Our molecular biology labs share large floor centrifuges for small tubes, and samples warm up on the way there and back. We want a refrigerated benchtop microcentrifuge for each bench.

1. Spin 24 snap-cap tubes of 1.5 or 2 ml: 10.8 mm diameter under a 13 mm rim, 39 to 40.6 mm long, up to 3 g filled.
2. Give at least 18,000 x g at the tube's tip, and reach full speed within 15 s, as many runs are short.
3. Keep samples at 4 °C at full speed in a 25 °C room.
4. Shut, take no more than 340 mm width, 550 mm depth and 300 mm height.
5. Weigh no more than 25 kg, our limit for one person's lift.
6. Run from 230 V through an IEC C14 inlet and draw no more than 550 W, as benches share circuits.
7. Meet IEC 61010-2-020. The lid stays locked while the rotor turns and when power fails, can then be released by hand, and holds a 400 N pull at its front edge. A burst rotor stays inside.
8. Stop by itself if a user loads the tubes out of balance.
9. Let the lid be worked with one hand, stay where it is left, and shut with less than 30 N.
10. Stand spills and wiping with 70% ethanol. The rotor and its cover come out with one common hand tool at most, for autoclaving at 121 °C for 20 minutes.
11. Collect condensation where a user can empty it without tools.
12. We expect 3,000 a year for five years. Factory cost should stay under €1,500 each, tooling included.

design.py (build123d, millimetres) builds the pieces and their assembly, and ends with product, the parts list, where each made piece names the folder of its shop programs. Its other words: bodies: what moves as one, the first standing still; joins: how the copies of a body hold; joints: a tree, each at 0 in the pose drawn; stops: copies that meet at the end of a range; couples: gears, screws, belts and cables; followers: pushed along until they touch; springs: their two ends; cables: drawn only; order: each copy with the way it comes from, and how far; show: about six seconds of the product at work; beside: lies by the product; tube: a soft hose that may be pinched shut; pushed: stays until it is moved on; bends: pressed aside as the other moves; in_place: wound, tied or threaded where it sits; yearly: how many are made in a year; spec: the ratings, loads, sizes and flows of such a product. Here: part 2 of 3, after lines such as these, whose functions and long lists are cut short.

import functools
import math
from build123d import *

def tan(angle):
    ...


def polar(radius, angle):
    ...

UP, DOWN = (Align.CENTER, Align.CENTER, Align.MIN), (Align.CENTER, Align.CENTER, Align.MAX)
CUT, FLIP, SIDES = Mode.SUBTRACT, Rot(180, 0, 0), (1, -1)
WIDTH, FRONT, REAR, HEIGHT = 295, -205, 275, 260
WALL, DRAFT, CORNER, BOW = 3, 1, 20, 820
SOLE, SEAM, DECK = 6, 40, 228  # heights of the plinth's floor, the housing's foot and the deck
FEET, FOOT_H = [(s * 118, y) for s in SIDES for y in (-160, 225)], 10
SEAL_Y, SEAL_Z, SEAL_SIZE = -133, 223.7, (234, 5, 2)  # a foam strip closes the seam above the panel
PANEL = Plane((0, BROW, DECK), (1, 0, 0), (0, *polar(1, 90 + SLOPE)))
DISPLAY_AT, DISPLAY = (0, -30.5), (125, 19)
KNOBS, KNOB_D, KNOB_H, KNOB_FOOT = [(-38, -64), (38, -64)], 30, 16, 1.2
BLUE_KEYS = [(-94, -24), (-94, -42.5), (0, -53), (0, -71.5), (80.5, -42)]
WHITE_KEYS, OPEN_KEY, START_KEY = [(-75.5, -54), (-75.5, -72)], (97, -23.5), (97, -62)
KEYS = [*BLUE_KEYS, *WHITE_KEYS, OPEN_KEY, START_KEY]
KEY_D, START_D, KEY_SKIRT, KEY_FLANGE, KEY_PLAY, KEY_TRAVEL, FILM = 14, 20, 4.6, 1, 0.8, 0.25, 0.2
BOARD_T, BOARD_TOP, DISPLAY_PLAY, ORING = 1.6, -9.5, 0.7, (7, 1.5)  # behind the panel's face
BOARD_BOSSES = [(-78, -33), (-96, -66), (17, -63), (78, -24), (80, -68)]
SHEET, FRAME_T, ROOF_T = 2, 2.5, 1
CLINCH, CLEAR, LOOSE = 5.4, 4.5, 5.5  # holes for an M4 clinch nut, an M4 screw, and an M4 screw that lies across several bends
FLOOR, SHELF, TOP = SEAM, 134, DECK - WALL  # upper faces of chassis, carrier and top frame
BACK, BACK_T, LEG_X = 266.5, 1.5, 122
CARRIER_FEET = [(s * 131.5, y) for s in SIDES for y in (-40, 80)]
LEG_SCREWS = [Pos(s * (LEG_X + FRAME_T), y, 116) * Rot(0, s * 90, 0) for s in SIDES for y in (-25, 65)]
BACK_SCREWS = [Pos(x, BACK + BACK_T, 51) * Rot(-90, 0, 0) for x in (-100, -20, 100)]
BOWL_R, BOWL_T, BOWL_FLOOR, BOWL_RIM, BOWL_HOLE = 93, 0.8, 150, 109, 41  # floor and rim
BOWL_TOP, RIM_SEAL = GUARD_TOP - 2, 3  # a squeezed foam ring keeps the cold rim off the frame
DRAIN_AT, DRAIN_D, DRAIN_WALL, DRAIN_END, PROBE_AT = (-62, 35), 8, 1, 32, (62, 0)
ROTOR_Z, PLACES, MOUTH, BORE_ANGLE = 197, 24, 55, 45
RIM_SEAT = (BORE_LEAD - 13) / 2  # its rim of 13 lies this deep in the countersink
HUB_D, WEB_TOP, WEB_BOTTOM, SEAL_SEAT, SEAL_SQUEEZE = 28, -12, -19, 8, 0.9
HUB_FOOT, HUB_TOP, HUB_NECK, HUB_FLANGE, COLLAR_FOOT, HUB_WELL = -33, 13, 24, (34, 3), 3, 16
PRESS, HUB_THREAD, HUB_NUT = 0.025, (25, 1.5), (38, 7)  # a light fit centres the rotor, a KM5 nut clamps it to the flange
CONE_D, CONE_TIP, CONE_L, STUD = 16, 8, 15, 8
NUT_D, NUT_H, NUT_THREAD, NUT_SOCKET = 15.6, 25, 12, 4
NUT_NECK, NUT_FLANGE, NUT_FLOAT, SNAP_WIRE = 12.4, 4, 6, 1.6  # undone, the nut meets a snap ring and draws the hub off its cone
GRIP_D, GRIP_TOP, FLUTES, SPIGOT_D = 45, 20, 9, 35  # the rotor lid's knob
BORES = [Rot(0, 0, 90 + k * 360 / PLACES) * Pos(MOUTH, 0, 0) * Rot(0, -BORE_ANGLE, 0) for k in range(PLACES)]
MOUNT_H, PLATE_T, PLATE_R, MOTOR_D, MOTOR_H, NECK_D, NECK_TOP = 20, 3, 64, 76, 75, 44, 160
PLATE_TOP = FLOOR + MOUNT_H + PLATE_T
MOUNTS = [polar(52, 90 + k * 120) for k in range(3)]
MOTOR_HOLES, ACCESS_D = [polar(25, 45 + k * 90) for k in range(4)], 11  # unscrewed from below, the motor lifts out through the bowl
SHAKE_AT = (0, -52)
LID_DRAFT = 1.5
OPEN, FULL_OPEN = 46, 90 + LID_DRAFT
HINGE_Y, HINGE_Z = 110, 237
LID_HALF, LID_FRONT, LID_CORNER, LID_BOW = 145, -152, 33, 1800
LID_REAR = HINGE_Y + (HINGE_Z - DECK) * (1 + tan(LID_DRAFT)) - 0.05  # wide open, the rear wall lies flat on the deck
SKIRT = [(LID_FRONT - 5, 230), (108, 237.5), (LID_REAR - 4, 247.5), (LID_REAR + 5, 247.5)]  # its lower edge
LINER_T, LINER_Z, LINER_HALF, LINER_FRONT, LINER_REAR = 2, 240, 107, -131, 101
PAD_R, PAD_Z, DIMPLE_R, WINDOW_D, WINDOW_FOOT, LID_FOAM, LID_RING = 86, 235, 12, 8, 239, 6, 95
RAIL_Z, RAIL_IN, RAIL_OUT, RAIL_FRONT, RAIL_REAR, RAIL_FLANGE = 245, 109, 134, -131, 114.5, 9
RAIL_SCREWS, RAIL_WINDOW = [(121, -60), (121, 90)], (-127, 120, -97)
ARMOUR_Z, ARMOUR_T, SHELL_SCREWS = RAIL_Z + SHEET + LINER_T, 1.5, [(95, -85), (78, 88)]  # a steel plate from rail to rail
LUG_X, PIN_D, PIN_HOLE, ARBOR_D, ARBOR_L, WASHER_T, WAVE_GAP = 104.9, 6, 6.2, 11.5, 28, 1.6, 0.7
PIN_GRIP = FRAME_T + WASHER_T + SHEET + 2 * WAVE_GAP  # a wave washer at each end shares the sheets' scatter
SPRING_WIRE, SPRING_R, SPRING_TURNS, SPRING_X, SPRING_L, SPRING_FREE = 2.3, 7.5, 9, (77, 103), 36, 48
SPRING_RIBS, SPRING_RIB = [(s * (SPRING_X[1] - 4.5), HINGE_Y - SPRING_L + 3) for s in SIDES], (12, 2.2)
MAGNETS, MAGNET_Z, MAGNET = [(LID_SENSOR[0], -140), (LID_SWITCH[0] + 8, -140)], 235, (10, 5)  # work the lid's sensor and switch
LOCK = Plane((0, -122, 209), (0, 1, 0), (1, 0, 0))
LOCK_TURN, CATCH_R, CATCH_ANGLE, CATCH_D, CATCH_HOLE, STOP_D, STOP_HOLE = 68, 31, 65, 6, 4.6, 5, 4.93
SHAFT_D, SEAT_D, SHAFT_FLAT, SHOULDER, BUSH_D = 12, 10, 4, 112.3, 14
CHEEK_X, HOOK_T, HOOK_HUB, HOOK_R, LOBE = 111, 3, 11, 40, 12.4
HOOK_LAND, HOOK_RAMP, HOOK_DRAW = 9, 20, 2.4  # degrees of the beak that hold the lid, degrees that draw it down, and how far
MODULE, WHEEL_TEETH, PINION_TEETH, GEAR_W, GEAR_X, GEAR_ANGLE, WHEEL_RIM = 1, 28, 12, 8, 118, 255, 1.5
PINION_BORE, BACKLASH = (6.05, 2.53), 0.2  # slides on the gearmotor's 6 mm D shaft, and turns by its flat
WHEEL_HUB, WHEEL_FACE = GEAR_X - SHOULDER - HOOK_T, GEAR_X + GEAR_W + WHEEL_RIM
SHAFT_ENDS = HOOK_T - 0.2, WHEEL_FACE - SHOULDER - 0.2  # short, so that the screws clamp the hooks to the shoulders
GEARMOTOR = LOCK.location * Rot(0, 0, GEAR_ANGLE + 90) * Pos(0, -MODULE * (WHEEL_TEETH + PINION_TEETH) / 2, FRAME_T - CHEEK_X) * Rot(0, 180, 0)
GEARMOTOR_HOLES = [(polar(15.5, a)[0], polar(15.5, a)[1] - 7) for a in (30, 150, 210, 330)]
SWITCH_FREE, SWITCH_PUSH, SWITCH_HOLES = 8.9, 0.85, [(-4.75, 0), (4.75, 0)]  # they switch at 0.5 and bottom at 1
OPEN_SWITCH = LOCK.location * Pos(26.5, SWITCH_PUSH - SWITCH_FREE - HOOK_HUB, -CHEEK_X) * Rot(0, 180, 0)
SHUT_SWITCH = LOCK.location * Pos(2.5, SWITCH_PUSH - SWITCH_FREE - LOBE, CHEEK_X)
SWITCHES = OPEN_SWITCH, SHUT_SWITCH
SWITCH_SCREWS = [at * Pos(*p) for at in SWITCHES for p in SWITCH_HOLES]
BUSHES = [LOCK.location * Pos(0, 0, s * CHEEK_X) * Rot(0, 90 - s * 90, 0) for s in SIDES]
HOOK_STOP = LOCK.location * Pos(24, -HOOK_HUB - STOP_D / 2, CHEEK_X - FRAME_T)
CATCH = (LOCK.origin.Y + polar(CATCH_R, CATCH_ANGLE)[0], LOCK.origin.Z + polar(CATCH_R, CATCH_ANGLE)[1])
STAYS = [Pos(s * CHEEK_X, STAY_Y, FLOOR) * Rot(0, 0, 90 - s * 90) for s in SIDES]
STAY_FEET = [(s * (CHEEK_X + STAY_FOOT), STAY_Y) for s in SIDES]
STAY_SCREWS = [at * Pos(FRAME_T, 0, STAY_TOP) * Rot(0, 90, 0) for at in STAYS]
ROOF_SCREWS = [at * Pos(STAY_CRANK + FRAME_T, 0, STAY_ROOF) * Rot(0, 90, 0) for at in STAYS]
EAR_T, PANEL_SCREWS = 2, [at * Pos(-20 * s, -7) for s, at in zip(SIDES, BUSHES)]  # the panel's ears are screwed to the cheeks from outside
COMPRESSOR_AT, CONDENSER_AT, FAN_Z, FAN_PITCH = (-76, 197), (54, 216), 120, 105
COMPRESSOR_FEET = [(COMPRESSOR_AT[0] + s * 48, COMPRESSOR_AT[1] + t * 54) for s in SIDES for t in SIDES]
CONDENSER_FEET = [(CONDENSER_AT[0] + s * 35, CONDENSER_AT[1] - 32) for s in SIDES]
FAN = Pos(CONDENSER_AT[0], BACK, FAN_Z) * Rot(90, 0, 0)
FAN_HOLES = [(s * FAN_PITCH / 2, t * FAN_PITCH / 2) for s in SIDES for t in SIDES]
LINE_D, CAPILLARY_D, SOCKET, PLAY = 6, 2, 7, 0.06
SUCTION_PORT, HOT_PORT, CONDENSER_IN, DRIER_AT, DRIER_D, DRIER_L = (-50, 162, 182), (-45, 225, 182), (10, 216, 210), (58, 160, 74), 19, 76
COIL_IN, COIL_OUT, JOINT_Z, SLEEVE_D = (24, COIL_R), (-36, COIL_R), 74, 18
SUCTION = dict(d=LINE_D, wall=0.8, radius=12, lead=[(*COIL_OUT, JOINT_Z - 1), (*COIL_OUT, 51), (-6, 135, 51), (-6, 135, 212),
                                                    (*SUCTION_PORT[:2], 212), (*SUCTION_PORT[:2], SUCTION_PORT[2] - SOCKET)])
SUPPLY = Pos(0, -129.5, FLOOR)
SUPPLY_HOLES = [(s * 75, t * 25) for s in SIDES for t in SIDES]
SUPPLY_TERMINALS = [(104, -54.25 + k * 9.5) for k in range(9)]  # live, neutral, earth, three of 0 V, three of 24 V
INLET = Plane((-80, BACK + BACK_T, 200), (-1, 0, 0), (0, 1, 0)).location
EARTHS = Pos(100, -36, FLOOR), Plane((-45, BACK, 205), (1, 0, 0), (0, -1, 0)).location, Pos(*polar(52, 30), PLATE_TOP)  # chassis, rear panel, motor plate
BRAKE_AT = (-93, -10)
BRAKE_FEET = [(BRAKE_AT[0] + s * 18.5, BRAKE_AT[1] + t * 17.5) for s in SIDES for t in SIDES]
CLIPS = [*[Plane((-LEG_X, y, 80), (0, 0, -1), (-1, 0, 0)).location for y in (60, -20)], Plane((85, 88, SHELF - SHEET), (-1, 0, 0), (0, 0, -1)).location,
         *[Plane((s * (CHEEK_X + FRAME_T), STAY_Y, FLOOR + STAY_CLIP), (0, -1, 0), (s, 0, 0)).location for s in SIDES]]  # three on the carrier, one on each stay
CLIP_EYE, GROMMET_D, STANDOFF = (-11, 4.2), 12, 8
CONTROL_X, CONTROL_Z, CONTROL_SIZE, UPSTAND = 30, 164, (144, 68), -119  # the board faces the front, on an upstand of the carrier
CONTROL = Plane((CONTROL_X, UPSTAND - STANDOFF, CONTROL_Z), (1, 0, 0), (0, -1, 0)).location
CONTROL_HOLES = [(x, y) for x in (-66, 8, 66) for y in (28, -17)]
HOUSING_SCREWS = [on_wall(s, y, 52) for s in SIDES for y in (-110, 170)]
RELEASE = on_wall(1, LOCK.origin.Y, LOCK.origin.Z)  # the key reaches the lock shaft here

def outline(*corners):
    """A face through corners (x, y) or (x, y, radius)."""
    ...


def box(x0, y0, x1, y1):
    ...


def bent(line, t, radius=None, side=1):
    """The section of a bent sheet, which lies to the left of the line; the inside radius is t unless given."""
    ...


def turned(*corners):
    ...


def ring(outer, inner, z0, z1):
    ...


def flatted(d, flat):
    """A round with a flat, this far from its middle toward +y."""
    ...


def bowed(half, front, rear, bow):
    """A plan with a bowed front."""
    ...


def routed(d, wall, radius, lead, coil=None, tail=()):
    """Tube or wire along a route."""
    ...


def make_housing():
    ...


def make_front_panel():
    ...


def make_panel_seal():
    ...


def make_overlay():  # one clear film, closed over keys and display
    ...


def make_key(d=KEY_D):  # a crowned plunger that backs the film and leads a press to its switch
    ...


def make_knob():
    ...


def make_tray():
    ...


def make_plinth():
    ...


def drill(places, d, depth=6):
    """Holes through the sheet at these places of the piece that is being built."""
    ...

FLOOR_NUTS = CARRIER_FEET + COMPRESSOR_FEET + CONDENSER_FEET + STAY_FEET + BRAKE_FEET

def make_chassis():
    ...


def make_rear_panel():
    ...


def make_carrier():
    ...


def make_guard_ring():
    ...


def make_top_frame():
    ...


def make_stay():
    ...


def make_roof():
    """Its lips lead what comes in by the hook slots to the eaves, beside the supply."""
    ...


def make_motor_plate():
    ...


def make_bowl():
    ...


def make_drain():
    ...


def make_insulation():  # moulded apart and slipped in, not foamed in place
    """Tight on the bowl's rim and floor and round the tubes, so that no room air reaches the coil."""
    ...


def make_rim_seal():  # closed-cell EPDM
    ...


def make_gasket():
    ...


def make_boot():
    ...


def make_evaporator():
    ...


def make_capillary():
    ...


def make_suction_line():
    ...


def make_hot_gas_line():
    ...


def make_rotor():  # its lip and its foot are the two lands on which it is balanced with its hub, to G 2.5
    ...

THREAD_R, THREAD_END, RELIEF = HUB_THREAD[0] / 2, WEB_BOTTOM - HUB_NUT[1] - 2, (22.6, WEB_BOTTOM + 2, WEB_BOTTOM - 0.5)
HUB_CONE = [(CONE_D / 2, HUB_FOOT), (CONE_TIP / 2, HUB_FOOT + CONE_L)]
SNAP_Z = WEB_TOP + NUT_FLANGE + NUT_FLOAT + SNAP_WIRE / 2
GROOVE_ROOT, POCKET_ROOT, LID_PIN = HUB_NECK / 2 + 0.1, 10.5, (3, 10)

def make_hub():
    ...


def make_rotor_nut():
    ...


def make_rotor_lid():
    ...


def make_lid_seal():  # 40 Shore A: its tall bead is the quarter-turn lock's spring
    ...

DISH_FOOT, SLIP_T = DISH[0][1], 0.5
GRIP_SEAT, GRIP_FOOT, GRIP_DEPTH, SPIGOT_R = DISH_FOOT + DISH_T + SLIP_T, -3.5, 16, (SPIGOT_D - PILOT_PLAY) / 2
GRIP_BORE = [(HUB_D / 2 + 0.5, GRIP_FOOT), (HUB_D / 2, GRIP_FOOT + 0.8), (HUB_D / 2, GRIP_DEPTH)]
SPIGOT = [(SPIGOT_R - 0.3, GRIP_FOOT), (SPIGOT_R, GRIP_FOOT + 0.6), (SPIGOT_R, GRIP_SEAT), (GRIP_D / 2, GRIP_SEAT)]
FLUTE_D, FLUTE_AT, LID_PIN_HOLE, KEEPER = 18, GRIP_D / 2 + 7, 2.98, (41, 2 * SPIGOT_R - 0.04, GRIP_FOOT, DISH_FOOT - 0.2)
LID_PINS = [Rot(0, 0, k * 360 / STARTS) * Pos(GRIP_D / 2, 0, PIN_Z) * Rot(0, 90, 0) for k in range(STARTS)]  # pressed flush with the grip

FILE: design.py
def make_lid_knob():
    with BuildPart() as knob:
        add(turned((0, GRIP_TOP), (GRIP_D / 2 - 1, GRIP_TOP), (GRIP_D / 2, GRIP_TOP - 1), *SPIGOT[::-1], *GRIP_BORE, (0, GRIP_DEPTH)))
        with Locations((0, 0, GRIP_SEAT)), PolarLocations(FLUTE_AT, FLUTES, 180 / FLUTES):
            Cylinder(FLUTE_D / 2, GRIP_TOP, align=UP, mode=CUT)
        drill(LID_PINS, LID_PIN_HOLE, LID_PIN[1])
    return knob.part


def make_keeper():  # a closed ring, pressed flush on the knob, keeps the rotor lid there
    return ring(*KEEPER)


# ---------------------------------------------------------------- Lid

def lid_form(inset=0):
    with BuildPart() as form:
        with BuildSketch(Plane.XY.offset(DECK)) as plan:
            add(bowed(LID_HALF - inset, LID_FRONT + inset, LID_REAR - inset, LID_BOW - inset))
            fillet(plan.vertices().group_by(Axis.Y)[0], LID_CORNER - inset)
            fillet(plan.vertices().group_by(Axis.Y)[-1], 6 - inset)
        extrude(amount=HEIGHT - inset - DECK, taper=LID_DRAFT)
        top = form.edges().group_by(Axis.Z)[-1]
        chamfer(top, 1) if inset else fillet(top, 4)
    return form.part


def under_skirt():
    with BuildPart() as room:
        with BuildSketch(Plane.YZ):
            add(outline((-250, SKIRT[0][1]), *SKIRT, (250, SKIRT[-1][1]), (250, 150), (-250, 150)))
        extrude(amount=WIDTH, both=True)
    return room.part


def make_lid_shell():
    seat, roof = ARMOUR_Z + ARMOUR_T, HEIGHT - WALL
    with BuildPart() as shell:
        add(lid_form())
        add([lid_form(WALL), under_skirt()], mode=CUT)
        with Locations(*[(s * x, y) for s in SIDES for x, y in SHELL_SCREWS]):  # bosses for M4 inserts
            add(turned((2.5, seat), (4.8, seat), (5, roof + 1), (2.5, roof + 1)))
        with Locations(*MAGNETS):
            r, z = MAGNET[0] / 2, MAGNET_Z
            add(turned((r + 0.1, z), (r + 1.3, z), (r + 1.6, roof + 1), (r - 0.7, roof + 1), (r - 0.5, z + MAGNET[1]), (r + 0.03, z + MAGNET[1])))
        with BuildSketch(Plane.XY.offset(roof)):  # the springs' legs press on these ribs
            with Locations(*SPRING_RIBS):
                Rectangle(*SPRING_RIB)
        extrude(amount=HINGE_Z + SPRING_R + SPRING_WIRE / 2 - roof, taper=0.6)
        drill([(0, 0, HEIGHT)], WINDOW_D + 0.1)
    return shell.part


def make_armour():  # holds a burst, and is bolted straight to the rails
    front, rear = RAIL_WINDOW[2] + 1, LINER_REAR - 1
    half = [(RAIL_IN - 3, front, 5), (RAIL_OUT, front + 26, 5), (RAIL_OUT, rear, 5)]
    with BuildPart() as plate:
        with BuildSketch(Plane.XY.offset(ARMOUR_Z)):
            add(outline(*half, *[(-c[0], *c[1:]) for c in half[::-1]]))
            Circle(WINDOW_D / 2 + 0.5, mode=CUT)
            with Locations(*SPRING_RIBS):
                RectangleRounded(SPRING_RIB[0] + 2, SPRING_RIB[1] + 2, 1, mode=CUT)
        extrude(amount=ARMOUR_T)
        drill([(s * x, y, ARMOUR_Z) for s in SIDES for x, y in RAIL_SCREWS], CLINCH)
        drill([(s * x, y, ARMOUR_Z) for s in SIDES for x, y in SHELL_SCREWS], CLEAR)  # the plate bears on the inserts
    return plate.part


def liner_form(inset=0):
    """The liner's tray, with the pad that dips into the gasket."""
    face, pad, top = LINER_Z + inset, PAD_Z + inset, ARMOUR_Z
    with BuildPart() as form:
        with BuildSketch(Plane.XY.offset(top)):
            add(box(-LINER_HALF + inset, LINER_FRONT + inset, LINER_HALF - inset, LINER_REAR - inset))
        extrude(amount=face - top, taper=2)
        lean = inset * 0.6
        add(turned((0, face + 1), (PAD_R + 3.6 - lean, face + 1), (PAD_R - lean, pad, 3 - inset), (DIMPLE_R + inset / 3, pad), (5.5 + inset / 3, WINDOW_FOOT + inset), (0, WINDOW_FOOT + inset)))
    return form.part


def spring_notches():
    with BuildPart() as notches:
        with BuildSketch(Plane.XZ.offset(-LINER_REAR)):
            for x in (s * SPRING_X[1] for s in SIDES):
                add(outline((x - 1.3, LINER_Z + LINER_T), (x + 1.3, LINER_Z + LINER_T), (x + 1.7, HEIGHT), (x - 1.7, HEIGHT)))
        extrude(amount=3)
    return notches.part


def make_liner():
    flange = RAIL_Z + SHEET
    with BuildPart() as liner:
        with BuildSketch(Plane.XY.offset(flange)):
            add(outline((-RAIL_OUT, LINER_FRONT, 8), (RAIL_OUT, LINER_FRONT, 8), (RAIL_OUT, LINER_REAR), (-RAIL_OUT, LINER_REAR)))
        extrude(amount=LINER_T)
        add(liner_form())
        add(liner_form(LINER_T), mode=CUT)
        add(spring_notches(), mode=CUT)
        add(turned((LID_RING - 0.1, LINER_Z + 1), (LID_RING + 1.5, LINER_Z + 1), (LID_RING + 1.3, ARMOUR_Z), (LID_RING + 0.1, ARMOUR_Z)))  # backs it over the gasket
        with BuildSketch(Plane.XY.offset(flange)):  # room for the hooks
            for s in SIDES:
                add(box(s * (RAIL_IN + 1), RAIL_WINDOW[0], s * RAIL_WINDOW[1], RAIL_WINDOW[2]))
        extrude(amount=LINER_T, mode=CUT)
        drill([(s * x, y, flange) for s in SIDES for x, y in RAIL_SCREWS], CLEAR)
        drill([(0, 0, LINER_Z)], WINDOW_D + 0.1)
    return liner.part


def make_lid_foam():
    with BuildPart() as foam:
        with BuildSketch():
            Circle(LID_RING - 2)
            Circle(WINDOW_D, mode=CUT)
        extrude(amount=-LID_FOAM)
    return foam.part


def make_window():  # a light guide, through which the speed is checked
    return ring(WINDOW_D, 0, WINDOW_FOOT, HEIGHT)


def make_rail(side=1):
    t = SHEET
    with BuildPart() as rail:
        with BuildSketch(Plane.XZ.offset(-RAIL_FRONT)):
            add(bent([(RAIL_IN + t, RAIL_Z - RAIL_FLANGE), (RAIL_IN + t, RAIL_Z), (RAIL_OUT, RAIL_Z)], t))
        extrude(amount=RAIL_FRONT - RAIL_REAR)
        with BuildSketch(Plane.YZ.offset(RAIL_IN)):  # the catch lug and the hinge's ear
            edge, (y, z) = RAIL_Z - 6, CATCH
            add(outline((y - 18, edge), (y - 11, z - 7, 3), (y + 24, z - 7, 3), (y + 37, edge)))
            with Locations((HINGE_Y, HINGE_Z)):
                Circle(6.5)
        extrude(amount=t)
        with BuildSketch(Plane.XY.offset(RAIL_Z - t)):  # the hook's beak rises into this window
            add(box(RAIL_IN - 1, *RAIL_WINDOW))
        extrude(amount=2 * t, mode=CUT)
        drill([(*p, RAIL_Z) for p in RAIL_SCREWS], CLEAR)
        drill([Pos(RAIL_IN, *CATCH) * Rot(0, 90, 0)], CATCH_HOLE)
        drill([Pos(RAIL_IN, HINGE_Y, HINGE_Z) * Rot(0, 90, 0)], PIN_HOLE)
        if side < 0:
            mirror(about=Plane.YZ, mode=Mode.REPLACE)
    return rail.part


CATCH_BODY, RIVET_HEAD = [(CATCH_D / 2, SHEET), (CATCH_D / 2, 7.5), (CATCH_D / 2 - 0.5, 8), (0, 8)], (7, 1)


def make_catch_pin():  # as riveted in its rail
    r, high = RIVET_HEAD[0] / 2, RIVET_HEAD[1]
    return turned((0, -high), (r, -high), (r, 0), (CATCH_HOLE / 2, 0), (CATCH_HOLE / 2, SHEET), *CATCH_BODY)


PIN_END, PIN_GROOVE = PIN_GRIP + 2.7, (5, 0.75)
PIN_OUTSIDE = [(PIN_D / 2 - 0.4, PIN_END), (PIN_D / 2, PIN_END - 0.4), (PIN_D / 2, 0), (ARBOR_D / 2, 0), (ARBOR_D / 2, -ARBOR_L)]


def make_hinge_pin():
    with BuildPart() as pin:
        add(turned((0, PIN_END), *PIN_OUTSIDE, (0, -ARBOR_L)))
        add(ring(PIN_D + 1, PIN_GROOVE[0], PIN_GRIP, PIN_GRIP + PIN_GROOVE[1]), mode=CUT)
    return pin.part


def spring_route(side):
    (inner, outer), y = SPRING_X, HINGE_Y + SPRING_R
    tip = Vector(0, -SPRING_L, SPRING_R).rotate(Axis.X, -OPEN) + Vector(side * outer, HINGE_Y, HINGE_Z)
    return dict(d=SPRING_WIRE, wall=0, radius=0, lead=[(side * inner, y, TOP - 9), (side * inner, y, HINGE_Z)],
                coil=(Axis((0, HINGE_Y, HINGE_Z), (1, 0, 0)), SPRING_TURNS * 360 + 90 - OPEN, side * (outer - inner), 8 * SPRING_TURNS), tail=[tuple(tip)])


def make_lid_spring(side=1):
    return routed(**spring_route(side))


# ---------------------------------------------------------------- Lock

def make_hook():
    """Drawn retracted. The beak's underside is an arc about the shaft, so that a pull on the lid doesn't turn it. Ramp and pin are greased."""
    beak, start = CATCH_R + CATCH_D / 2, CATCH_ANGLE - LOCK_TURN
    throat, tip, cam = polar(CATCH_R, start)[1] - CATCH_D / 2, start + HOOK_LAND + HOOK_RAMP, 268 - LOCK_TURN
    heel, root = math.sqrt(HOOK_R ** 2 - HOOK_HUB ** 2), math.sqrt(beak ** 2 - throat ** 2)
    with BuildPart() as hook:
        with BuildSketch():
            with BuildLine():
                Polyline((root, throat), (0, throat), (0, -HOOK_HUB), (heel, -HOOK_HUB))
                RadiusArc((heel, -HOOK_HUB), polar(HOOK_R, tip - 5), -HOOK_R)
                Polyline(polar(HOOK_R, tip - 5), polar(HOOK_R - 1.2, tip), polar(beak + HOOK_DRAW, tip), polar(beak, start + HOOK_LAND))  # the ramp that draws the lid down
                RadiusArc(polar(beak, start + HOOK_LAND), (root, throat), beak)
            make_face()
            Circle(HOOK_HUB)
            dwell = [polar(LOBE, cam - 10 * k) for k in range(5)]  # trips the switch at the end of the turn, and keeps it pressed in an overrun
            add(outline((0, 0), polar(HOOK_HUB - 0.1, cam + 22), *dwell, polar(HOOK_HUB - 0.1, cam - 62)))
            add(flatted(SEAT_D + 0.1, SHAFT_FLAT + 0.05), mode=CUT)
        extrude(amount=HOOK_T)
    return hook.part


SHAFT_THREAD, SHAFT_DRILL, SHAFT_CORE = 11, 14, 4.2


def make_lock_shaft():
    core = SHAFT_CORE / 2
    with BuildPart() as shaft:
        add(ring(SHAFT_D, 0, -SHOULDER - SHAFT_ENDS[1], SHOULDER + SHAFT_ENDS[0]))
        for s, end in zip(SIDES, SHAFT_ENDS):
            with Locations(Pos(0, 0, s * (SHOULDER + end)) * Rot(0, 90 - s * 90, 0)):
                add(ring(SHAFT_D + 1, SEAT_D, -end, 0), mode=CUT)
                with Locations((0, SHAFT_FLAT + SHAFT_D / 2)):
                    Box(SHAFT_D, SHAFT_D, end, align=DOWN, mode=CUT)
                add(turned((0, 0), (2.5, 0), (2.5, -SHAFT_THREAD), (core, -SHAFT_THREAD), (core, -SHAFT_DRILL), (0, -SHAFT_DRILL - core / tan(59))), mode=CUT)  # M5
    return shaft.part


def gear(teeth, phase):
    """Involute teeth of 20 degrees with half of the pair's backlash; one tooth stands at the phase angle."""
    pitch = MODULE * teeth / 2
    base, root, tip = polar(pitch, 20)[0], pitch - 1.25 * MODULE, pitch + MODULE
    involute = lambda r: math.degrees(math.tan(math.acos(base / r)) - math.acos(base / r))
    half = lambda r: 90 / teeth - math.degrees(BACKLASH / 4 / pitch) + involute(pitch) - involute(r)
    radii = (base, (base + tip) / 2 - 0.2, tip)
    with BuildSketch() as tooth:
        with BuildLine():
            for s in SIDES:
                ThreePointArc(*[polar(r, s * half(r)) for r in radii])
            Line(polar(tip, half(tip)), polar(tip, -half(tip)))
            Polyline(*[polar(r, s * half(base)) for r, s in ((base, 1), (root - 0.5, 1), (root - 0.5, -1), (base, -1))])
        make_face()
    with BuildSketch() as wheel:
        Circle(root)
        with PolarLocations(0, teeth, phase):
            add(tooth.sketch)
    return wheel.sketch


def make_lock_wheel():
    face = -GEAR_W - WHEEL_RIM
    with BuildPart() as wheel:
        with BuildSketch():
            add(gear(WHEEL_TEETH, GEAR_ANGLE))
        extrude(amount=-GEAR_W)
        Cylinder(7.4, WHEEL_HUB, align=UP)
        add(ring(MODULE * (WHEEL_TEETH + 2.6), 0, face, -GEAR_W))  # a rim that keeps the pinion on its shaft
        add(turned((7.5, face), (9.8, face), (9.6, -2.5), (7.7, -2.5)), mode=CUT)
        with BuildSketch():
            add(flatted(SEAT_D + 0.1, SHAFT_FLAT + 0.05))
        extrude(amount=-face, both=True, mode=CUT)
    return wheel.part


def make_lock_pinion():
    with BuildPart() as pinion:
        with BuildSketch():
            add(gear(PINION_TEETH, 90 + 180 / PINION_TEETH))
            add(flatted(*PINION_BORE), mode=CUT)
        extrude(amount=GEAR_W)
    return pinion.part


# ---------------------------------------------------------------- Boards

PANEL_BOARD = [(-106, -81), (106, -81), (106, -16), (56, -16), (56, -5), (-12, -5), (-12, -16), (-106, -16)]


def make_board(corners, holes, slots=()):
    with BuildPart() as board:
        with BuildSketch():
            add(outline(*[(*c, 1.5) for c in corners]))
            with Locations(*holes):
                Circle(1.6, mode=CUT)
            for at in slots:
                with Locations(at):
                    SlotOverall(2.8, 1.5, rotation=90, mode=CUT)
        extrude(amount=BOARD_T)
    return board.part


def make_panel_board():
    return make_board(PANEL_BOARD, BOARD_BOSSES, [(x + s * 5.6, y) for x, y in KNOBS for s in SIDES])  # slots for the encoders' lugs


CONTROL_BOARD = [(s * CONTROL_SIZE[0] / 2, t * CONTROL_SIZE[1] / 2) for s, t in ((-1, -1), (1, -1), (1, 1), (-1, 1))]


def make_control_board():
    return make_board(CONTROL_BOARD, CONTROL_HOLES)


# ---------------------------------------------------------------- Bought parts

def make_screw(d, length, head, high, key=0, point=0):
    """A pan head with a cross recess, or with a key's size a socket head."""
    with BuildPart() as screw:
        add(turned((0, -length), (0.3 if point else d * 0.4, -length), (d / 2, (point or d * 0.1) - length), (d / 2, 0), (head / 2, 0),
                   (head / 2, high, 0.5 if high == d else high * 0.7), (0, high)))
        with BuildSketch(Plane.XY.offset(high)):
            if key:
                RegularPolygon(key / 2, 6, major_radius=False)
            else:
                Rectangle(d, d / 4)
                Rectangle(d / 4, d)
        extrude(amount=-high * 0.55, mode=CUT)
    return screw.part


def make_m4(length):
    return make_screw(4, length, 8, 3.1)


def make_tapping_screw(length):
    return make_screw(2.9, length, 5.5, 2.4, point=2.3)


def make_nut(d, across, high):
    with BuildPart() as nut:
        with BuildSketch():
            RegularPolygon(across / 2, 6, major_radius=False)
            Circle(d / 2, mode=CUT)
        extrude(amount=high)
    return nut.part


def make_locknut():
    return make_nut(6, 10, 5.2) + turned((3, 5.2), (4.7, 5.2), (4, 7), (3, 7))


def make_clinch_nut():
    return turned((2, -0.9), (CLINCH / 2, -0.9), (CLINCH / 2, 0), (3.95, 0), (3.95, 2), (2, 2))


def make_clip(outer, groove, thick, mouth):
    with BuildPart() as clip:
        add(ring(outer, groove, 0, thick))
        with Locations((0, outer / 2)):
            Box(mouth, outer, thick, align=UP, mode=CUT)
    return clip.part


def make_stop_pin():
    return turned((0, -1), (4, -1), (4, 0), (STOP_D / 2, 0), (STOP_D / 2, 8, 0.5), (0, 8))


def make_bush():
    return turned((SHAFT_D / 2 + 0.03, -8), (BUSH_D / 2, -8), (BUSH_D / 2, 0), (10, 0), (10, 1), (SHAFT_D / 2 + 0.03, 1))


def make_grommet():
    r = GROMMET_D / 2
    return turned((4, 2), (8, 2, 1), (8, 0), (r, 0), (r, -SHEET), (8, -SHEET), (8, -SHEET - 2, 1), (4, -SHEET - 2))


def make_cable_clip():
    with BuildPart() as clip:
        with BuildSketch(Plane.XZ):
            add(box(CLIP_EYE[0] + 1, 0, 5, 2.4))
            with Locations(CLIP_EYE):
                Circle(4.15)
                Circle(3, mode=CUT)
        extrude(amount=5, both=True)
        drill([(0, 0)], 4.4)
    return clip.part


def make_foot():
    return turned((2.15, 0), (10, 0), (8.5, -FOOT_H, 1), (4.5, -FOOT_H), (4.5, -2.8), (2.15, -2.8))


def make_mount_plate():
    return turned((0, 2), (9.7, 2), (9.7, 0), (3, 0), (3, -17.3), (2.3, -18), (0, -18))


def make_motor():
    neck = NECK_TOP - PLATE_TOP
    with BuildPart() as motor:
        add(turned((0, 0), (MOTOR_D / 2, 0), (MOTOR_D / 2, MOTOR_H, 4), (NECK_D / 2, MOTOR_H), (NECK_D / 2, neck), (CONE_D / 2 + 0.05, neck), (CONE_D / 2 + 0.05, 20), (0, 20)))
        drill(MOTOR_HOLES, 4, 8)
    return motor.part


def make_motor_shaft():
    end, tip = HUB_FOOT + CONE_L - 2, WEB_TOP + STUD
    return turned((0, PLATE_TOP + 20.1 - ROTOR_Z), (CONE_D / 2, PLATE_TOP + 20.1 - ROTOR_Z), HUB_CONE[0], (CONE_TIP / 2 + (CONE_D - CONE_TIP) / CONE_L, end),
                  (3, end), (3, tip - 0.6), (2.4, tip), (0, tip))


def make_hub_nut():
    with BuildPart() as nut:
        add(turned((THREAD_R, 0), (16, 0), (HUB_NUT[0] / 2, -1.7), (HUB_NUT[0] / 2, -HUB_NUT[1]), (THREAD_R, -HUB_NUT[1])))
        with PolarLocations(HUB_NUT[0] / 2, 4):
            Box(4, 5, HUB_NUT[1], align=DOWN, mode=CUT)
    return nut.part


def make_snap_ring():
    with BuildPart() as snap:
        Torus(HUB_WELL / 2, SNAP_WIRE / 2, major_angle=318)
    return snap.part


def make_oring():
    with BuildPart() as seal:
        Torus(sum(ORING) / 2, ORING[1] / 2)
    return seal.part


def make_suction_sleeve():
    return routed(SLEEVE_D, (SLEEVE_D - LINE_D) / 2, SUCTION["radius"], [(*COIL_OUT, SHELF - SHEET), *SUCTION["lead"][1:-1], SUCTION_PORT])


def make_inlet_sleeve():  # pushed on by its slit, after brazing
    with BuildPart() as sleeve:
        add(ring(SLEEVE_D, LINE_D, JOINT_Z - 12, SHELF - SHEET))
        with Locations((0, -SLEEVE_D / 2)):
            Box(1, SLEEVE_D, SHELF, align=UP, mode=CUT)
    return sleeve.part


def make_tube():  # tube 1.5 with its mould's draft, hanging by its rim at z = 0
    with BuildPart() as tube:
        add(turned((0, -37.8), (1.6, -37.8, 1.5), (5.2, -20), (5.4, 0), (6.5, 0), (6.5, 1.2), (0, 1.2)))
        with BuildSketch(Plane.XY.offset(1.2)):  # the cap, with its hinge and thumb tab
            Ellipse(9, 6.2)
        extrude(amount=1.3)
        add(ring(7.5, 0, 2.2, 3), mode=CUT)
    return tube.part


def make_gearmotor():
    with BuildPart() as motor:
        with Locations((0, -7)):
            add(turned((0, 0), (18.5, 0), (18.5, -24), (17.25, -24), (17.25, -54.8, 2), (0, -54.8)))
        with Locations((-11, -7, -54.8), (11, -7, -54.8)):
            Box(0.5, 3, 6, align=DOWN)
        Cylinder(6, 6, align=UP)
        drill([(0, 0)], 6.06)
        drill(GEARMOTOR_HOLES, 3, 3)
    return motor.part


def make_d_shaft(neck, start, end, flat, length):
    """A 6 mm shaft with a flat at its end."""
    with BuildPart() as shaft:
        add(ring(neck, 0, start, end - length))
        with BuildSketch(Plane.XY.offset(end)):
            add(flatted(6, flat - 3))
        extrude(amount=-length)
    return shaft.part


def make_switch_case():
    with BuildPart() as case:
        with BuildSketch():
            add(box(-9.9, -2.9, 9.9, 7.3))
        extrude(amount=6.4)
        with Locations((0, -6.1, 3.2)):  # the potting round its leads
            Box(19, 6.4, 5.6)
        with Locations(Pos(-2.5, 7.3, 3.2) * Rot(90, 0, 0)):
            Cylinder(1.05, 4.8, mode=CUT)
        drill(SWITCH_HOLES, 2.35, 7)
    return case.part


def make_plunger():
    return Pos(-2.5, SWITCH_FREE, 3.2) * Rot(-90, 0, 0) * turned((0, 0), (1, 0, 0.4), (1, -2.8), (0, -2.8))


def make_tact_body():
    with BuildPart() as body:
        Box(6, 6, 3.5, align=UP)
        with GridLocations(7.5, 4.5, 2, 2):
            Box(1.5, 0.7, 0.3, align=UP)
        add(ring(3.7, 0, 2.2, 4), mode=CUT)
    return body.part


def make_encoder():
    with BuildPart() as body:
        Box(12, 12, 6.5, align=DOWN)
        with Locations((0, -6.8, -6.5)), GridLocations(2.5, 0, 3, 1):
            Box(0.8, 1.8, 1.6, align=UP)
        Cylinder(3.5, 5, align=UP)
        add(ring(5.1, 0, -3, 5), mode=CUT)
    return body.part


def make_display():
    with BuildPart() as display:
        Box(DISPLAY[0] + 7, DISPLAY[1] + 6, -WALL - BOARD_TOP, align=UP)
    return display.part


def socket(d):
    """The bore that takes a brazed tube, below z = 0."""
    return ring(d + PLAY, 0, -SOCKET, 0)


def make_compressor():
    x, y = COMPRESSOR_AT
    with BuildPart() as compressor:
        with BuildSketch(Plane((x, y, FLOOR + 14))):
            Ellipse(54, 62)
        extrude(amount=112)
        fillet(compressor.edges().filter_by(GeomType.ELLIPSE), 26)
        with Locations((x, y, FLOOR + 12)):  # foot plate, on four grommets with steel sleeves
            Box(112, 124, 3, align=UP)
        with Locations(*[(*p, FLOOR) for p in COMPRESSOR_FEET]):
            Cylinder(7, 18, align=UP)
            Cylinder(CLEAR / 2, 18, align=UP, mode=CUT)
        with Locations((x - 16, y - 6, FLOOR + 120)):  # speed controller
            Box(48, 64, 28, align=UP)
        with Locations(SUCTION_PORT, HOT_PORT):
            Cylinder(4.2, 50, align=DOWN)
            add(socket(LINE_D), mode=CUT)
            Cylinder(2.2, 15, align=DOWN, mode=CUT)
        with Locations((x + 28, y - 2, FLOOR + 120)):  # the charging stub, pinched and brazed shut
            Cylinder(3, 30, align=UP)
    return compressor.part


def make_condenser():
    (x, y), (dx, dy), dz = CONDENSER_AT, DRIER_AT[:2], DRIER_AT[2] + DRIER_L
    with BuildPart() as condenser:
        with Locations((x, y, FAN_Z)):  # fins, with slits for the air
            Box(120, 40, 148)
            with GridLocations(8, 0, 14, 1):
                Box(5, 40, 140, mode=CUT)
            with Locations(*[Pos(s * 60, 0, z) * Rot(90, 0, 0) for s in SIDES for z in (-45, -15, 15, 45)]):  # return bends
                Torus(8, 3)
        with Locations(FAN * Pos(0, 0, 25.5)):  # shroud
            Box(120, 120, BACK - 25.5 - y - 20, align=UP)
            Box(116, 116, BACK - 25.5 - y - 20, align=UP, mode=CUT)
        with BuildSketch(Plane.YZ.offset(x)):  # foot
            add(outline((y - 40, FLOOR), (y + 20, FLOOR), (y + 20, FLOOR + 6), (y - 20, FLOOR + 6), (y - 20, FLOOR + 2), (y - 40, FLOOR + 2)))
        extrude(amount=45, both=True)
        drill([(*p, FLOOR) for p in CONDENSER_FEET], CLEAR)
        add(routed(LINE_D, 0.8, 12, [(dx, y - 19, dz + 22), (dx, dy, dz + 22), (dx, dy, dz - SOCKET)]))  # feeds the drier from above
        with Locations(CONDENSER_IN):
            Cylinder(4.2, 18, align=DOWN)
            add(socket(LINE_D), mode=CUT)
            Cylinder(2.2, 15, align=DOWN, mode=CUT)
    return condenser.part


def make_fitting(length, lower, upper, belly=0):
    """A copper coupling, or with a belly the filter drier."""
    with BuildPart() as fitting:
        add(turned((0.5, 0), (4, 0), *([(4, 8), (belly, 16), (belly, length - 16), (4, length - 8)] if belly else []), (4, length), (0.5, length)))
        Cylinder(min(lower, upper) / 2 - 0.4, length, align=UP, mode=CUT)
        with Locations(FLIP):
            add(socket(lower), mode=CUT)
        with Locations((0, 0, length)):
            add(socket(upper), mode=CUT)
    return fitting.part


def make_fan_frame():
    with BuildPart() as frame:
        with BuildSketch(Plane.XY, Plane.XY.offset(21)):
            RectangleRounded(120, 120, 6)
        extrude(amount=4)
        Cylinder(59.8, 25, align=UP)
        Cylinder(57.8, 25, align=UP, mode=CUT)
        Cylinder(21, 3.4, align=UP)
        with PolarLocations(39, 4):
            Box(39, 4, 3.4, align=UP)
        drill(FAN_HOLES, 4.3, 25)
    return frame.part


def make_fan_rotor():
    with BuildPart() as rotor:
        with Locations((0, 0, 14)):
            Cylinder(21, 20.4)
            with PolarLocations(37, 7), Locations(Rot(38, 0, 0)):
                Box(36, 26, 1.2)
    return rotor.part


def make_brake_resistor():
    with BuildPart() as resistor:
        with Locations((*BRAKE_AT, FLOOR)):
            Box(47.5, 65, 3.5, align=UP)
            Box(27, 65, 24, align=UP)
            with Locations(Pos(0, 0, 12) * Rot(90, 0, 0)):
                Cylinder(1.5, 88)
            Cylinder(8, 31, align=UP)  # its cut-out
        drill([(*p, FLOOR) for p in BRAKE_FEET], 4.4)
    return resistor.part


def make_supply():
    with BuildPart() as supply:
        Box(225, 124, 28, align=UP)
        with Locations((-8.5, 0)):
            Box(208, 124, 41, align=UP)
        with Locations(*[(*p, 28) for p in SUPPLY_TERMINALS]):
            Cylinder(3.3, 2.5, align=UP)
        with Locations((-74.5, 0, 41)):  # its fan
            Cylinder(30, 1, align=DOWN, mode=CUT)
        drill(SUPPLY_HOLES, 4, 4)
    return supply.part


INLET_TABS = [(-4, 17.5), (4, 17.5), (0, -11.5)]  # switched live, switched neutral, earth


def make_inlet():  # its drawer holds a 5 x 20 fuse, T 5 A
    with BuildPart() as inlet:
        Box(31, 51.5, 3, align=UP)
        with BuildSketch():
            RectangleRounded(27.1, 47.1, 2.3)
        extrude(amount=-24)
        with BuildSketch(Plane.XY.offset(3)):
            add(outline((-12.3, -21.8), (12.3, -21.8), (12.3, -10.2), (7.3, -5.2), (-7.3, -5.2), (-12.3, -10.2)))
        extrude(amount=-16.5, mode=CUT)
        with Locations((-7, -15.5, -14), (7, -15.5, -14), (0, -11.5, -14)):
            Box(2, 4, 15.5, align=UP)
        with Locations(*[(*p, -24) for p in INLET_TABS]):
            Box(0.8, 4.8, 8, align=DOWN)
        with Locations((0, 14, 3)):  # the rocker's well
            Box(19.2, 13, 9, align=DOWN, mode=CUT)
        with Locations((0, 0.3, 3)):  # the fuse drawer
            Box(24, 8, 0.5, align=DOWN, mode=CUT)
        with BuildSketch(Plane.XZ):
            for s in SIDES:
                add(outline((s * 13.25, -1.6), (s * 14.5, -1.6), (s * 13.25, -8.5)))
        extrude(amount=4, both=True)
    return inlet.part


def make_rocker():
    with BuildPart() as rocker:
        with BuildSketch(Plane.XZ):
            add(outline((-8.8, 3.2), (0, 1.8), (8.8, 3.2), (8.2, -3), (-8.2, -3)))
        extrude(amount=6.3, both=True)
    return rocker.part


def make_lug(hole, width, length, high):
    """A ring terminal, or a sensor in a like shape, with its body toward -y."""
    with BuildPart() as lug:
        Cylinder(width / 2, 0.8, align=UP)
        with BuildSketch():
            add(box(-width / 3, -length, width / 3, 0))
        extrude(amount=0.8)
        with BuildSketch():
            add(box(-width / 3, -length, width / 3, -width / 2 - 1))
        extrude(amount=high)
        drill([(0, 0)], hole)
    return lug.part


def make_probe():
    return turned((0, 9), (1.5, 9, 1), (1.5, 2.5), (5, 2.5), (5, 0), (3, 0), (3, -8), (0, -8))


def make_plug():
    return turned((0, 1.5), (6.5, 1.5, 1), (6.5, 0), (4.9, 0), (4.9, -3.1), (5.3, -3.8), (4.45, -9), (3.9, -9), (3.9, 0), (0, 0))


def make_rotor_key():
    with BuildPart() as key:
        with BuildLine():
            FilletPolyline((0, 0), (0, 72), (27, 72), radius=6)
        with BuildSketch(Plane.XZ):
            RegularPolygon(NUT_SOCKET / 2, 6, major_radius=False)
        sweep()
    return key.part


# ---------------------------------------------------------------- Places

LID = Pos(0, HINGE_Y, HINGE_Z) * Rot(-OPEN, 0, 0) * Pos(0, -HINGE_Y, -HINGE_Z)
HINGES = [Pos(s * (LUG_X - WAVE_GAP), HINGE_Y, HINGE_Z) * Rot(0, s * 90, 0) for s in SIDES]
ROTOR, FACE, SHAFT = Pos(0, 0, ROTOR_Z), PANEL.location, LOCK.location
SHAFT_TIPS = [SHAFT * Pos(0, 0, SHOULDER + HOOK_T), SHAFT * Pos(0, 0, -WHEEL_FACE) * FLIP]
SPARE = Pos(-30, 365, GRIP_TOP) * FLIP
SHAKE = Pos(*SHAKE_AT, PLATE_TOP) * Rot(0, 0, 90)
EARTH_SHEETS, CLIP_SHEETS = (SHEET, BACK_T, PLATE_T), [SHEET] * 3 + [FRAME_T] * 2
SHAKEN = [*[Pos(*p, PLATE_TOP - PLATE_T) * FLIP for p in MOTOR_HOLES], *[Pos(*p, FLOOR + 18) for p in COMPRESSOR_FEET]]  # screws on toothed washers
LID_SCREWS, SHELL_BOSSES = ([LID * Pos(s * x, y, ARMOUR_Z + ARMOUR_T) for s in SIDES for x, y in places] for places in (RAIL_SCREWS, SHELL_SCREWS))
WARMTH = Pos(CONDENSER_AT[0] + 30, CONDENSER_AT[1] + 8, FAN_Z + 74)

if __name__ == "__main__":
    nut, m4x8, m3x5, m3x6, mount_plate, locknut = make_clinch_nut(), make_m4(8), make_screw(3, 5, 5.6, 2.4), make_screw(3, 6, 5.6, 2.4), make_mount_plate(), make_locknut()
    toothed, washer, key, tube, hook, knob = ring(8, 4.3, 0, 0.5), ring(12, 6.4, 0, WASHER_T), make_key(), make_tube(), make_hook(), make_knob()
    tact, button, encoder, dial, limit, plunger = make_tact_body(), ring(3.5, 0, 2.7, 7), make_encoder(), make_d_shaft(5, -2.4, 15, 4.5, 7), make_switch_case(), make_plunger()
    catch, pin, clip, foot, stay, cable_clip = make_catch_pin(), make_hinge_pin(), make_clip(11, 5, 0.7, 4.1), make_foot(), make_stay(), make_cable_clip()
    assembly = Compound(children=[
        Location() * make_housing(),  # Housing-1
        FACE * make_front_panel(),  # Front panel-1
        Location() * make_plinth(),  # Plinth-1
        Location() * make_tray(),  # Tray-1
        *[Pos(*p, FOOT_H) * foot for p in FEET],  # Foot
        *[Pos(*p, FOOT_H - 2.8) * FLIP * make_m4(35) for p in FEET],  # Foot screw
        *[at * make_m4(10) for at in HOUSING_SCREWS],  # Housing screw
        RELEASE * make_plug(),  # Release plug-1
        FACE * make_overlay(),  # Overlay-1
        Pos(0, SEAL_Y, SEAL_Z) * make_panel_seal(),  # Panel seal-1
        *[FACE * Pos(*p, -1.2) * make_oring() for p in KNOBS],  # Encoder seal
        *[FACE * Pos(*p) * key for p in BLUE_KEYS],  # Blue key
        *[FACE * Pos(*p) * key for p in WHITE_KEYS],  # White key
        FACE * Pos(*OPEN_KEY) * key,  # Open key-1
        FACE * Pos(*START_KEY) * make_key(START_D),  # Start key-1
        *[FACE * Pos(*p) * knob for p in KNOBS],  # Knob
        *[FACE * Pos(*p, 6) * make_clip(9.3, 8.5, 4, 1) for p in KNOBS],  # Knob spring
        FACE * Pos(0, 0, BOARD_TOP - BOARD_T) * make_panel_board(),  # Panel board-1
        FACE * Pos(*DISPLAY_AT, BOARD_TOP) * make_display(),  # Display-1
        *[FACE * Pos(*p, BOARD_TOP) * tact for p in KEYS],  # Key switch
        *[FACE * Pos(*p, BOARD_TOP) * button for p in KEYS],  # Key button
        *[FACE * Pos(*p, -WALL) * encoder for p in KNOBS],  # Encoder
        *[FACE * Pos(*p, -WALL) * dial for p in KNOBS],  # Encoder shaft

        *[FACE * Pos(*p, BOARD_TOP - BOARD_T) * FLIP * make_tapping_screw(8) for p in BOARD_BOSSES],  # Board screw
        *[at * Pos(0, 0, -FRAME_T) * FLIP * nut for at in PANEL_SCREWS],  # Panel nut
        *[at * Pos(0, 0, EAR_T + 0.1) * m4x8 for at in PANEL_SCREWS],  # Panel screw

        Location() * make_chassis(),  # Chassis-1
        *[Pos(*p, FLOOR) * nut for p in FEET],  # Foot nut
        *[Pos(*p, FLOOR - SHEET) * FLIP * nut for p in FLOOR_NUTS],  # Floor nut
        *[at * Pos(0, 0, -WALL - SHEET) * FLIP * nut for at in HOUSING_SCREWS],  # Side nut
        *[at * Pos(0, 0, -BACK_T - SHEET) * FLIP * nut for at in BACK_SCREWS],  # Rear nut
        Location() * make_rear_panel(),  # Rear panel-1
        *[at * m4x8 for at in BACK_SCREWS],  # Rear screw
        Location() * make_carrier(),  # Carrier-1
        *[Pos(*p, FLOOR + SHEET) * m4x8 for p in CARRIER_FEET],  # Carrier screw
        *[at * Pos(0, 0, -FRAME_T - SHEET) * FLIP * nut for at in LEG_SCREWS],  # Leg nut
        *[at * m4x8 for at in LEG_SCREWS],  # Leg screw
        Location() * make_guard_ring(),  # Guard ring-1
        Location() * make_top_frame(),  # Top frame-1
        *[at * stay for at in STAYS],  # Stay
        *[Pos(*p, FLOOR + FRAME_T) * m4x8 for p in STAY_FEET],  # Stay screw
        *[at * Pos(0, 0, -2 * FRAME_T) * FLIP * nut for at in STAY_SCREWS],  # Cheek nut
        *[at * m4x8 for at in STAY_SCREWS],  # Cheek screw
        Location() * make_roof(),  # Roof-1
        *[at * Pos(0, 0, -FRAME_T - ROOF_T) * FLIP * nut for at in ROOF_SCREWS],  # Roof nut
        *[at * m4x8 for at in ROOF_SCREWS],  # Roof screw

        Location() * make_bowl(),  # Bowl-1
        Pos(*DRAIN_AT) * make_drain(),  # Drain-1
        Location() * make_evaporator(),  # Evaporator-1
        Location() * make_insulation(),  # Insulation-1
        Pos(0, 0, BOWL_TOP) * make_rim_seal(),  # Rim seal-1
        Location() * make_gasket(),  # Gasket-1
        Location() * make_boot(),  # Boot-1
        Pos(*PROBE_AT, BOWL_FLOOR) * washer,  # Sealing washer-1
        Pos(*PROBE_AT, BOWL_FLOOR + WASHER_T) * make_probe(),  # Chamber sensor-1
        Pos(*PROBE_AT, BOWL_FLOOR - BOWL_T) * FLIP * make_nut(6, 10, 3),  # Sensor nut-1
        Pos(*PROBE_AT, SHELF) * make_grommet(),  # Grommet-1

        *[Pos(*p, FLOOR) * mount_plate for p in MOUNTS],  # Mount foot
        *[Pos(*p, FLOOR) * ring(20, 0, 2, MOUNT_H - 2) for p in MOUNTS],  # Mount rubber
        *[Pos(*p, FLOOR + MOUNT_H) * FLIP * mount_plate for p in MOUNTS],  # Mount head
        *[Pos(*p, FLOOR - SHEET) * FLIP * locknut for p in MOUNTS],  # Mount nut
        Pos(0, 0, PLATE_TOP) * make_motor_plate(),  # Motor plate-1
        *[Pos(*p, PLATE_TOP) * locknut for p in MOUNTS],  # Plate nut
        Pos(0, 0, PLATE_TOP) * make_motor(),  # Motor-1
        ROTOR * make_motor_shaft(),  # Motor shaft-1
        *[at * toothed for at in SHAKEN],  # Lock washer
        *[at * Pos(0, 0, 0.5) * make_m4(10) for at in SHAKEN[:4]],  # Motor screw
        SHAKE * make_lug(3.4, 12, 22, 6),  # Imbalance sensor-1
        SHAKE * Pos(0, 0, 0.8) * m3x5,  # Sensor screw-1

        ROTOR * make_rotor(),  # Rotor-1
        ROTOR * make_hub(),  # Hub-1
        ROTOR * Pos(0, 0, WEB_BOTTOM) * make_hub_nut(),  # Hub nut-1
        ROTOR * Pos(0, 0, SNAP_Z) * make_snap_ring(),  # Snap ring-1
        ROTOR * Pos(0, 0, WEB_TOP) * make_rotor_nut(),  # Rotor nut-1
        *[ROTOR * at * Pos(0, 0, -RIM_SEAT) * tube for at in BORES],  # Tube
        SPARE * make_rotor_lid(),  # Rotor lid-1
        SPARE * make_lid_seal(),  # Rotor lid seal-1
        SPARE * make_lid_knob(),  # Rotor lid knob-1
        *[SPARE * at * ring(LID_PIN[0], 0, -LID_PIN[1], 0) for at in LID_PINS],  # Rotor lid pin
        SPARE * Pos(0, 0, GRIP_SEAT) * ring(41, SPIGOT_D + 0.2, -SLIP_T, 0),  # Slip washer-1
        SPARE * make_keeper(),  # Keeper ring-1
        Pos(60, 320, NUT_SOCKET / 2) * make_rotor_key(),  # Rotor key-1

        LID * make_lid_shell(),  # Lid shell-1
        LID * make_liner(),  # Liner-1
        LID * make_armour(),  # Lid plate-1
        *[LID * Pos(0, 0, z) * make_lid_foam() for z in (HEIGHT - WALL, ARMOUR_Z)],  # Lid foam
        LID * make_window(),  # Window-1
        *[LID * Pos(*p, MAGNET_Z) * ring(MAGNET[0], 0, 0, MAGNET[1]) for p in MAGNETS],  # Magnet
        LID * make_rail(1),  # Right rail-1
        LID * make_rail(-1),  # Left rail-1
        *[LID * Pos(s * RAIL_IN, *CATCH) * Rot(0, s * 90, 0) * catch for s in SIDES],  # Catch pin
        *[at * FLIP * ring(5, 4, -6, 0) for at in SHELL_BOSSES],  # Insert
        *[at * Pos(0, 0, -ARMOUR_T) * FLIP * make_m4(6) for at in SHELL_BOSSES],  # Shell screw
        *[at * nut for at in LID_SCREWS],  # Lid nut
        *[LID * Pos(s * x, y, RAIL_Z) * FLIP * make_screw(4, 10, 7.6, 2.2, 2.5) for s in SIDES for x, y in RAIL_SCREWS],  # Rail screw
        *[at * pin for at in HINGES],  # Hinge pin
        *[at * Pos(0, 0, WAVE_GAP + FRAME_T) * washer for at in HINGES],  # Friction washer
        *[at * Pos(0, 0, z) * ring(12, 6.4, 0, 0.5) for z in (PIN_GRIP - WAVE_GAP, 0) for at in HINGES],  # Wave washer
        *[at * Pos(0, 0, PIN_GRIP) * clip for at in HINGES],  # Hinge clip
        Location() * make_lid_spring(1),  # Right lid spring-1
        Location() * make_lid_spring(-1),  # Left lid spring-1

        SHAFT * make_lock_shaft(),  # Lock shaft-1
        *[at * make_bush() for at in BUSHES],  # Bush
        *[SHAFT * Pos(0, 0, z) * hook for z in (SHOULDER, -SHOULDER - HOOK_T)],  # Hook
        SHAFT * Pos(0, 0, -GEAR_X) * make_lock_wheel(),  # Lock wheel-1
        *[at * ring(15, 5.3, 0, 1) for at in SHAFT_TIPS],  # Shaft washer
        *[at * Pos(0, 0, 1) * make_screw(5, 10, 8.5, 5, NUT_SOCKET) for at in SHAFT_TIPS],  # Shaft screw
        HOOK_STOP * make_stop_pin(),  # Stop pin-1
        GEARMOTOR * make_gearmotor(),  # Gearmotor-1
        GEARMOTOR * make_d_shaft(6, -5.9, 21, 5.5, 12),  # Gearmotor shaft-1
        GEARMOTOR * Pos(0, 0, 9) * make_lock_pinion(),  # Lock pinion-1
        *[GEARMOTOR * Pos(*p, FRAME_T) * m3x5 for p in GEARMOTOR_HOLES],  # Gearmotor screw
        *[at * limit for at in SWITCHES],  # Limit switch
        *[at * plunger for at in (OPEN_SWITCH * Pos(0, -SWITCH_PUSH), SHUT_SWITCH)],  # Switch plunger
        *[at * Pos(0, 0, 6.4) * make_screw(2, 12, 4, 1.6) for at in SWITCH_SCREWS],  # Switch screw
        *[at * Pos(0, 0, -FRAME_T) * FLIP * make_nut(2, 4, 1.6) for at in SWITCH_SCREWS],  # Switch nut

        Location() * make_compressor(),  # Compressor-1
        *[at * Pos(0, 0, 0.5) * make_m4(25) for at in SHAKEN[4:]],  # Compressor screw
        Location() * make_condenser(),  # Condenser-1
        *[Pos(*p, FLOOR + 2) * m4x8 for p in CONDENSER_FEET],  # Condenser screw
        WARMTH * make_lug(3.4, 8, 16, 4),  # Condenser sensor-1
        Pos(DRIER_AT) * make_fitting(DRIER_L, CAPILLARY_D, LINE_D, DRIER_D / 2),  # Drier-1
        Location() * make_hot_gas_line(),  # Hot gas line-1
        Location() * make_capillary(),  # Capillary-1
        Location() * make_suction_line(),  # Suction line-1
        Location() * make_suction_sleeve(),  # Suction sleeve-1
        Pos(*COIL_IN) * make_inlet_sleeve(),  # Inlet sleeve-1
        Pos(*COIL_IN, JOINT_Z - 8) * make_fitting(16, CAPILLARY_D, LINE_D),  # Reducer-1
        Pos(*COIL_OUT, JOINT_Z - 8) * make_fitting(16, LINE_D, LINE_D),  # Coupling-1
        FAN * make_fan_frame(),  # Fan-1
        FAN * make_fan_rotor(),  # Fan rotor-1
        *[FAN * Pos(*p, -BACK_T) * FLIP * make_screw(4.8, 9.5, 9.5, 3.7, point=3.8) for p in FAN_HOLES],  # Fan screw

        SUPPLY * make_supply(),  # Supply-1
        *[SUPPLY * Pos(*p, -SHEET) * FLIP * make_m4(5) for p in SUPPLY_HOLES],  # Supply screw
        INLET * make_inlet(),  # Mains inlet-1
        INLET * Pos(0, 14, 2) * Rot(0, -9, 0) * make_rocker(),  # Rocker-1
        *[at * Pos(0, 0, -t) * ring(4, 0, 0, 12) for at, t in zip(EARTHS, EARTH_SHEETS)],  # Earth stud
        *[at * make_lug(4.3, 8, 16, 4) for at in EARTHS],  # Earth terminal
        *[at * Pos(0, 0, 0.8) * toothed for at in EARTHS],  # Toothed washer
        *[at * Pos(0, 0, 1.3) * make_nut(4, 7, 3.2) for at in EARTHS],  # Earth nut
        Location() * make_brake_resistor(),  # Brake resistor-1
        *[Pos(*p, FLOOR + 3.5) * m4x8 for p in BRAKE_FEET],  # Resistor screw
        *[at * cable_clip for at in CLIPS],  # Cable clip
        *[at * Pos(0, 0, -t) * FLIP * nut for at, t in zip(CLIPS, CLIP_SHEETS)],  # Clip nut
        *[at * Pos(0, 0, 2.4) * m4x8 for at in CLIPS],  # Clip screw
        CONTROL * make_control_board(),  # Control board-1
        *[CONTROL * Pos(*p, -STANDOFF) * ring(4.2, 3, 0, STANDOFF) for p in CONTROL_HOLES],  # Standoff
        *[CONTROL * Pos(*p, BOARD_T) * m3x6 for p in CONTROL_HOLES],  # Control screw
    ])


# ---------------------------------------------------------------- Product

def copies(name, count=1, first=1):
    return [f"{name}-{k}" for k in range(first, count + 1)]


def one(*names):
    return [f"{name}-1" for name in names]


def xyz(place, *point):
    return [round(v, 3) for v in (place * Pos(*point or (0, 0, 0))).position]


def way(place, *direction):
    return [round(b - a, 3) for a, b in zip(xyz(place), xyz(place, *direction or (0, 0, 1)))]
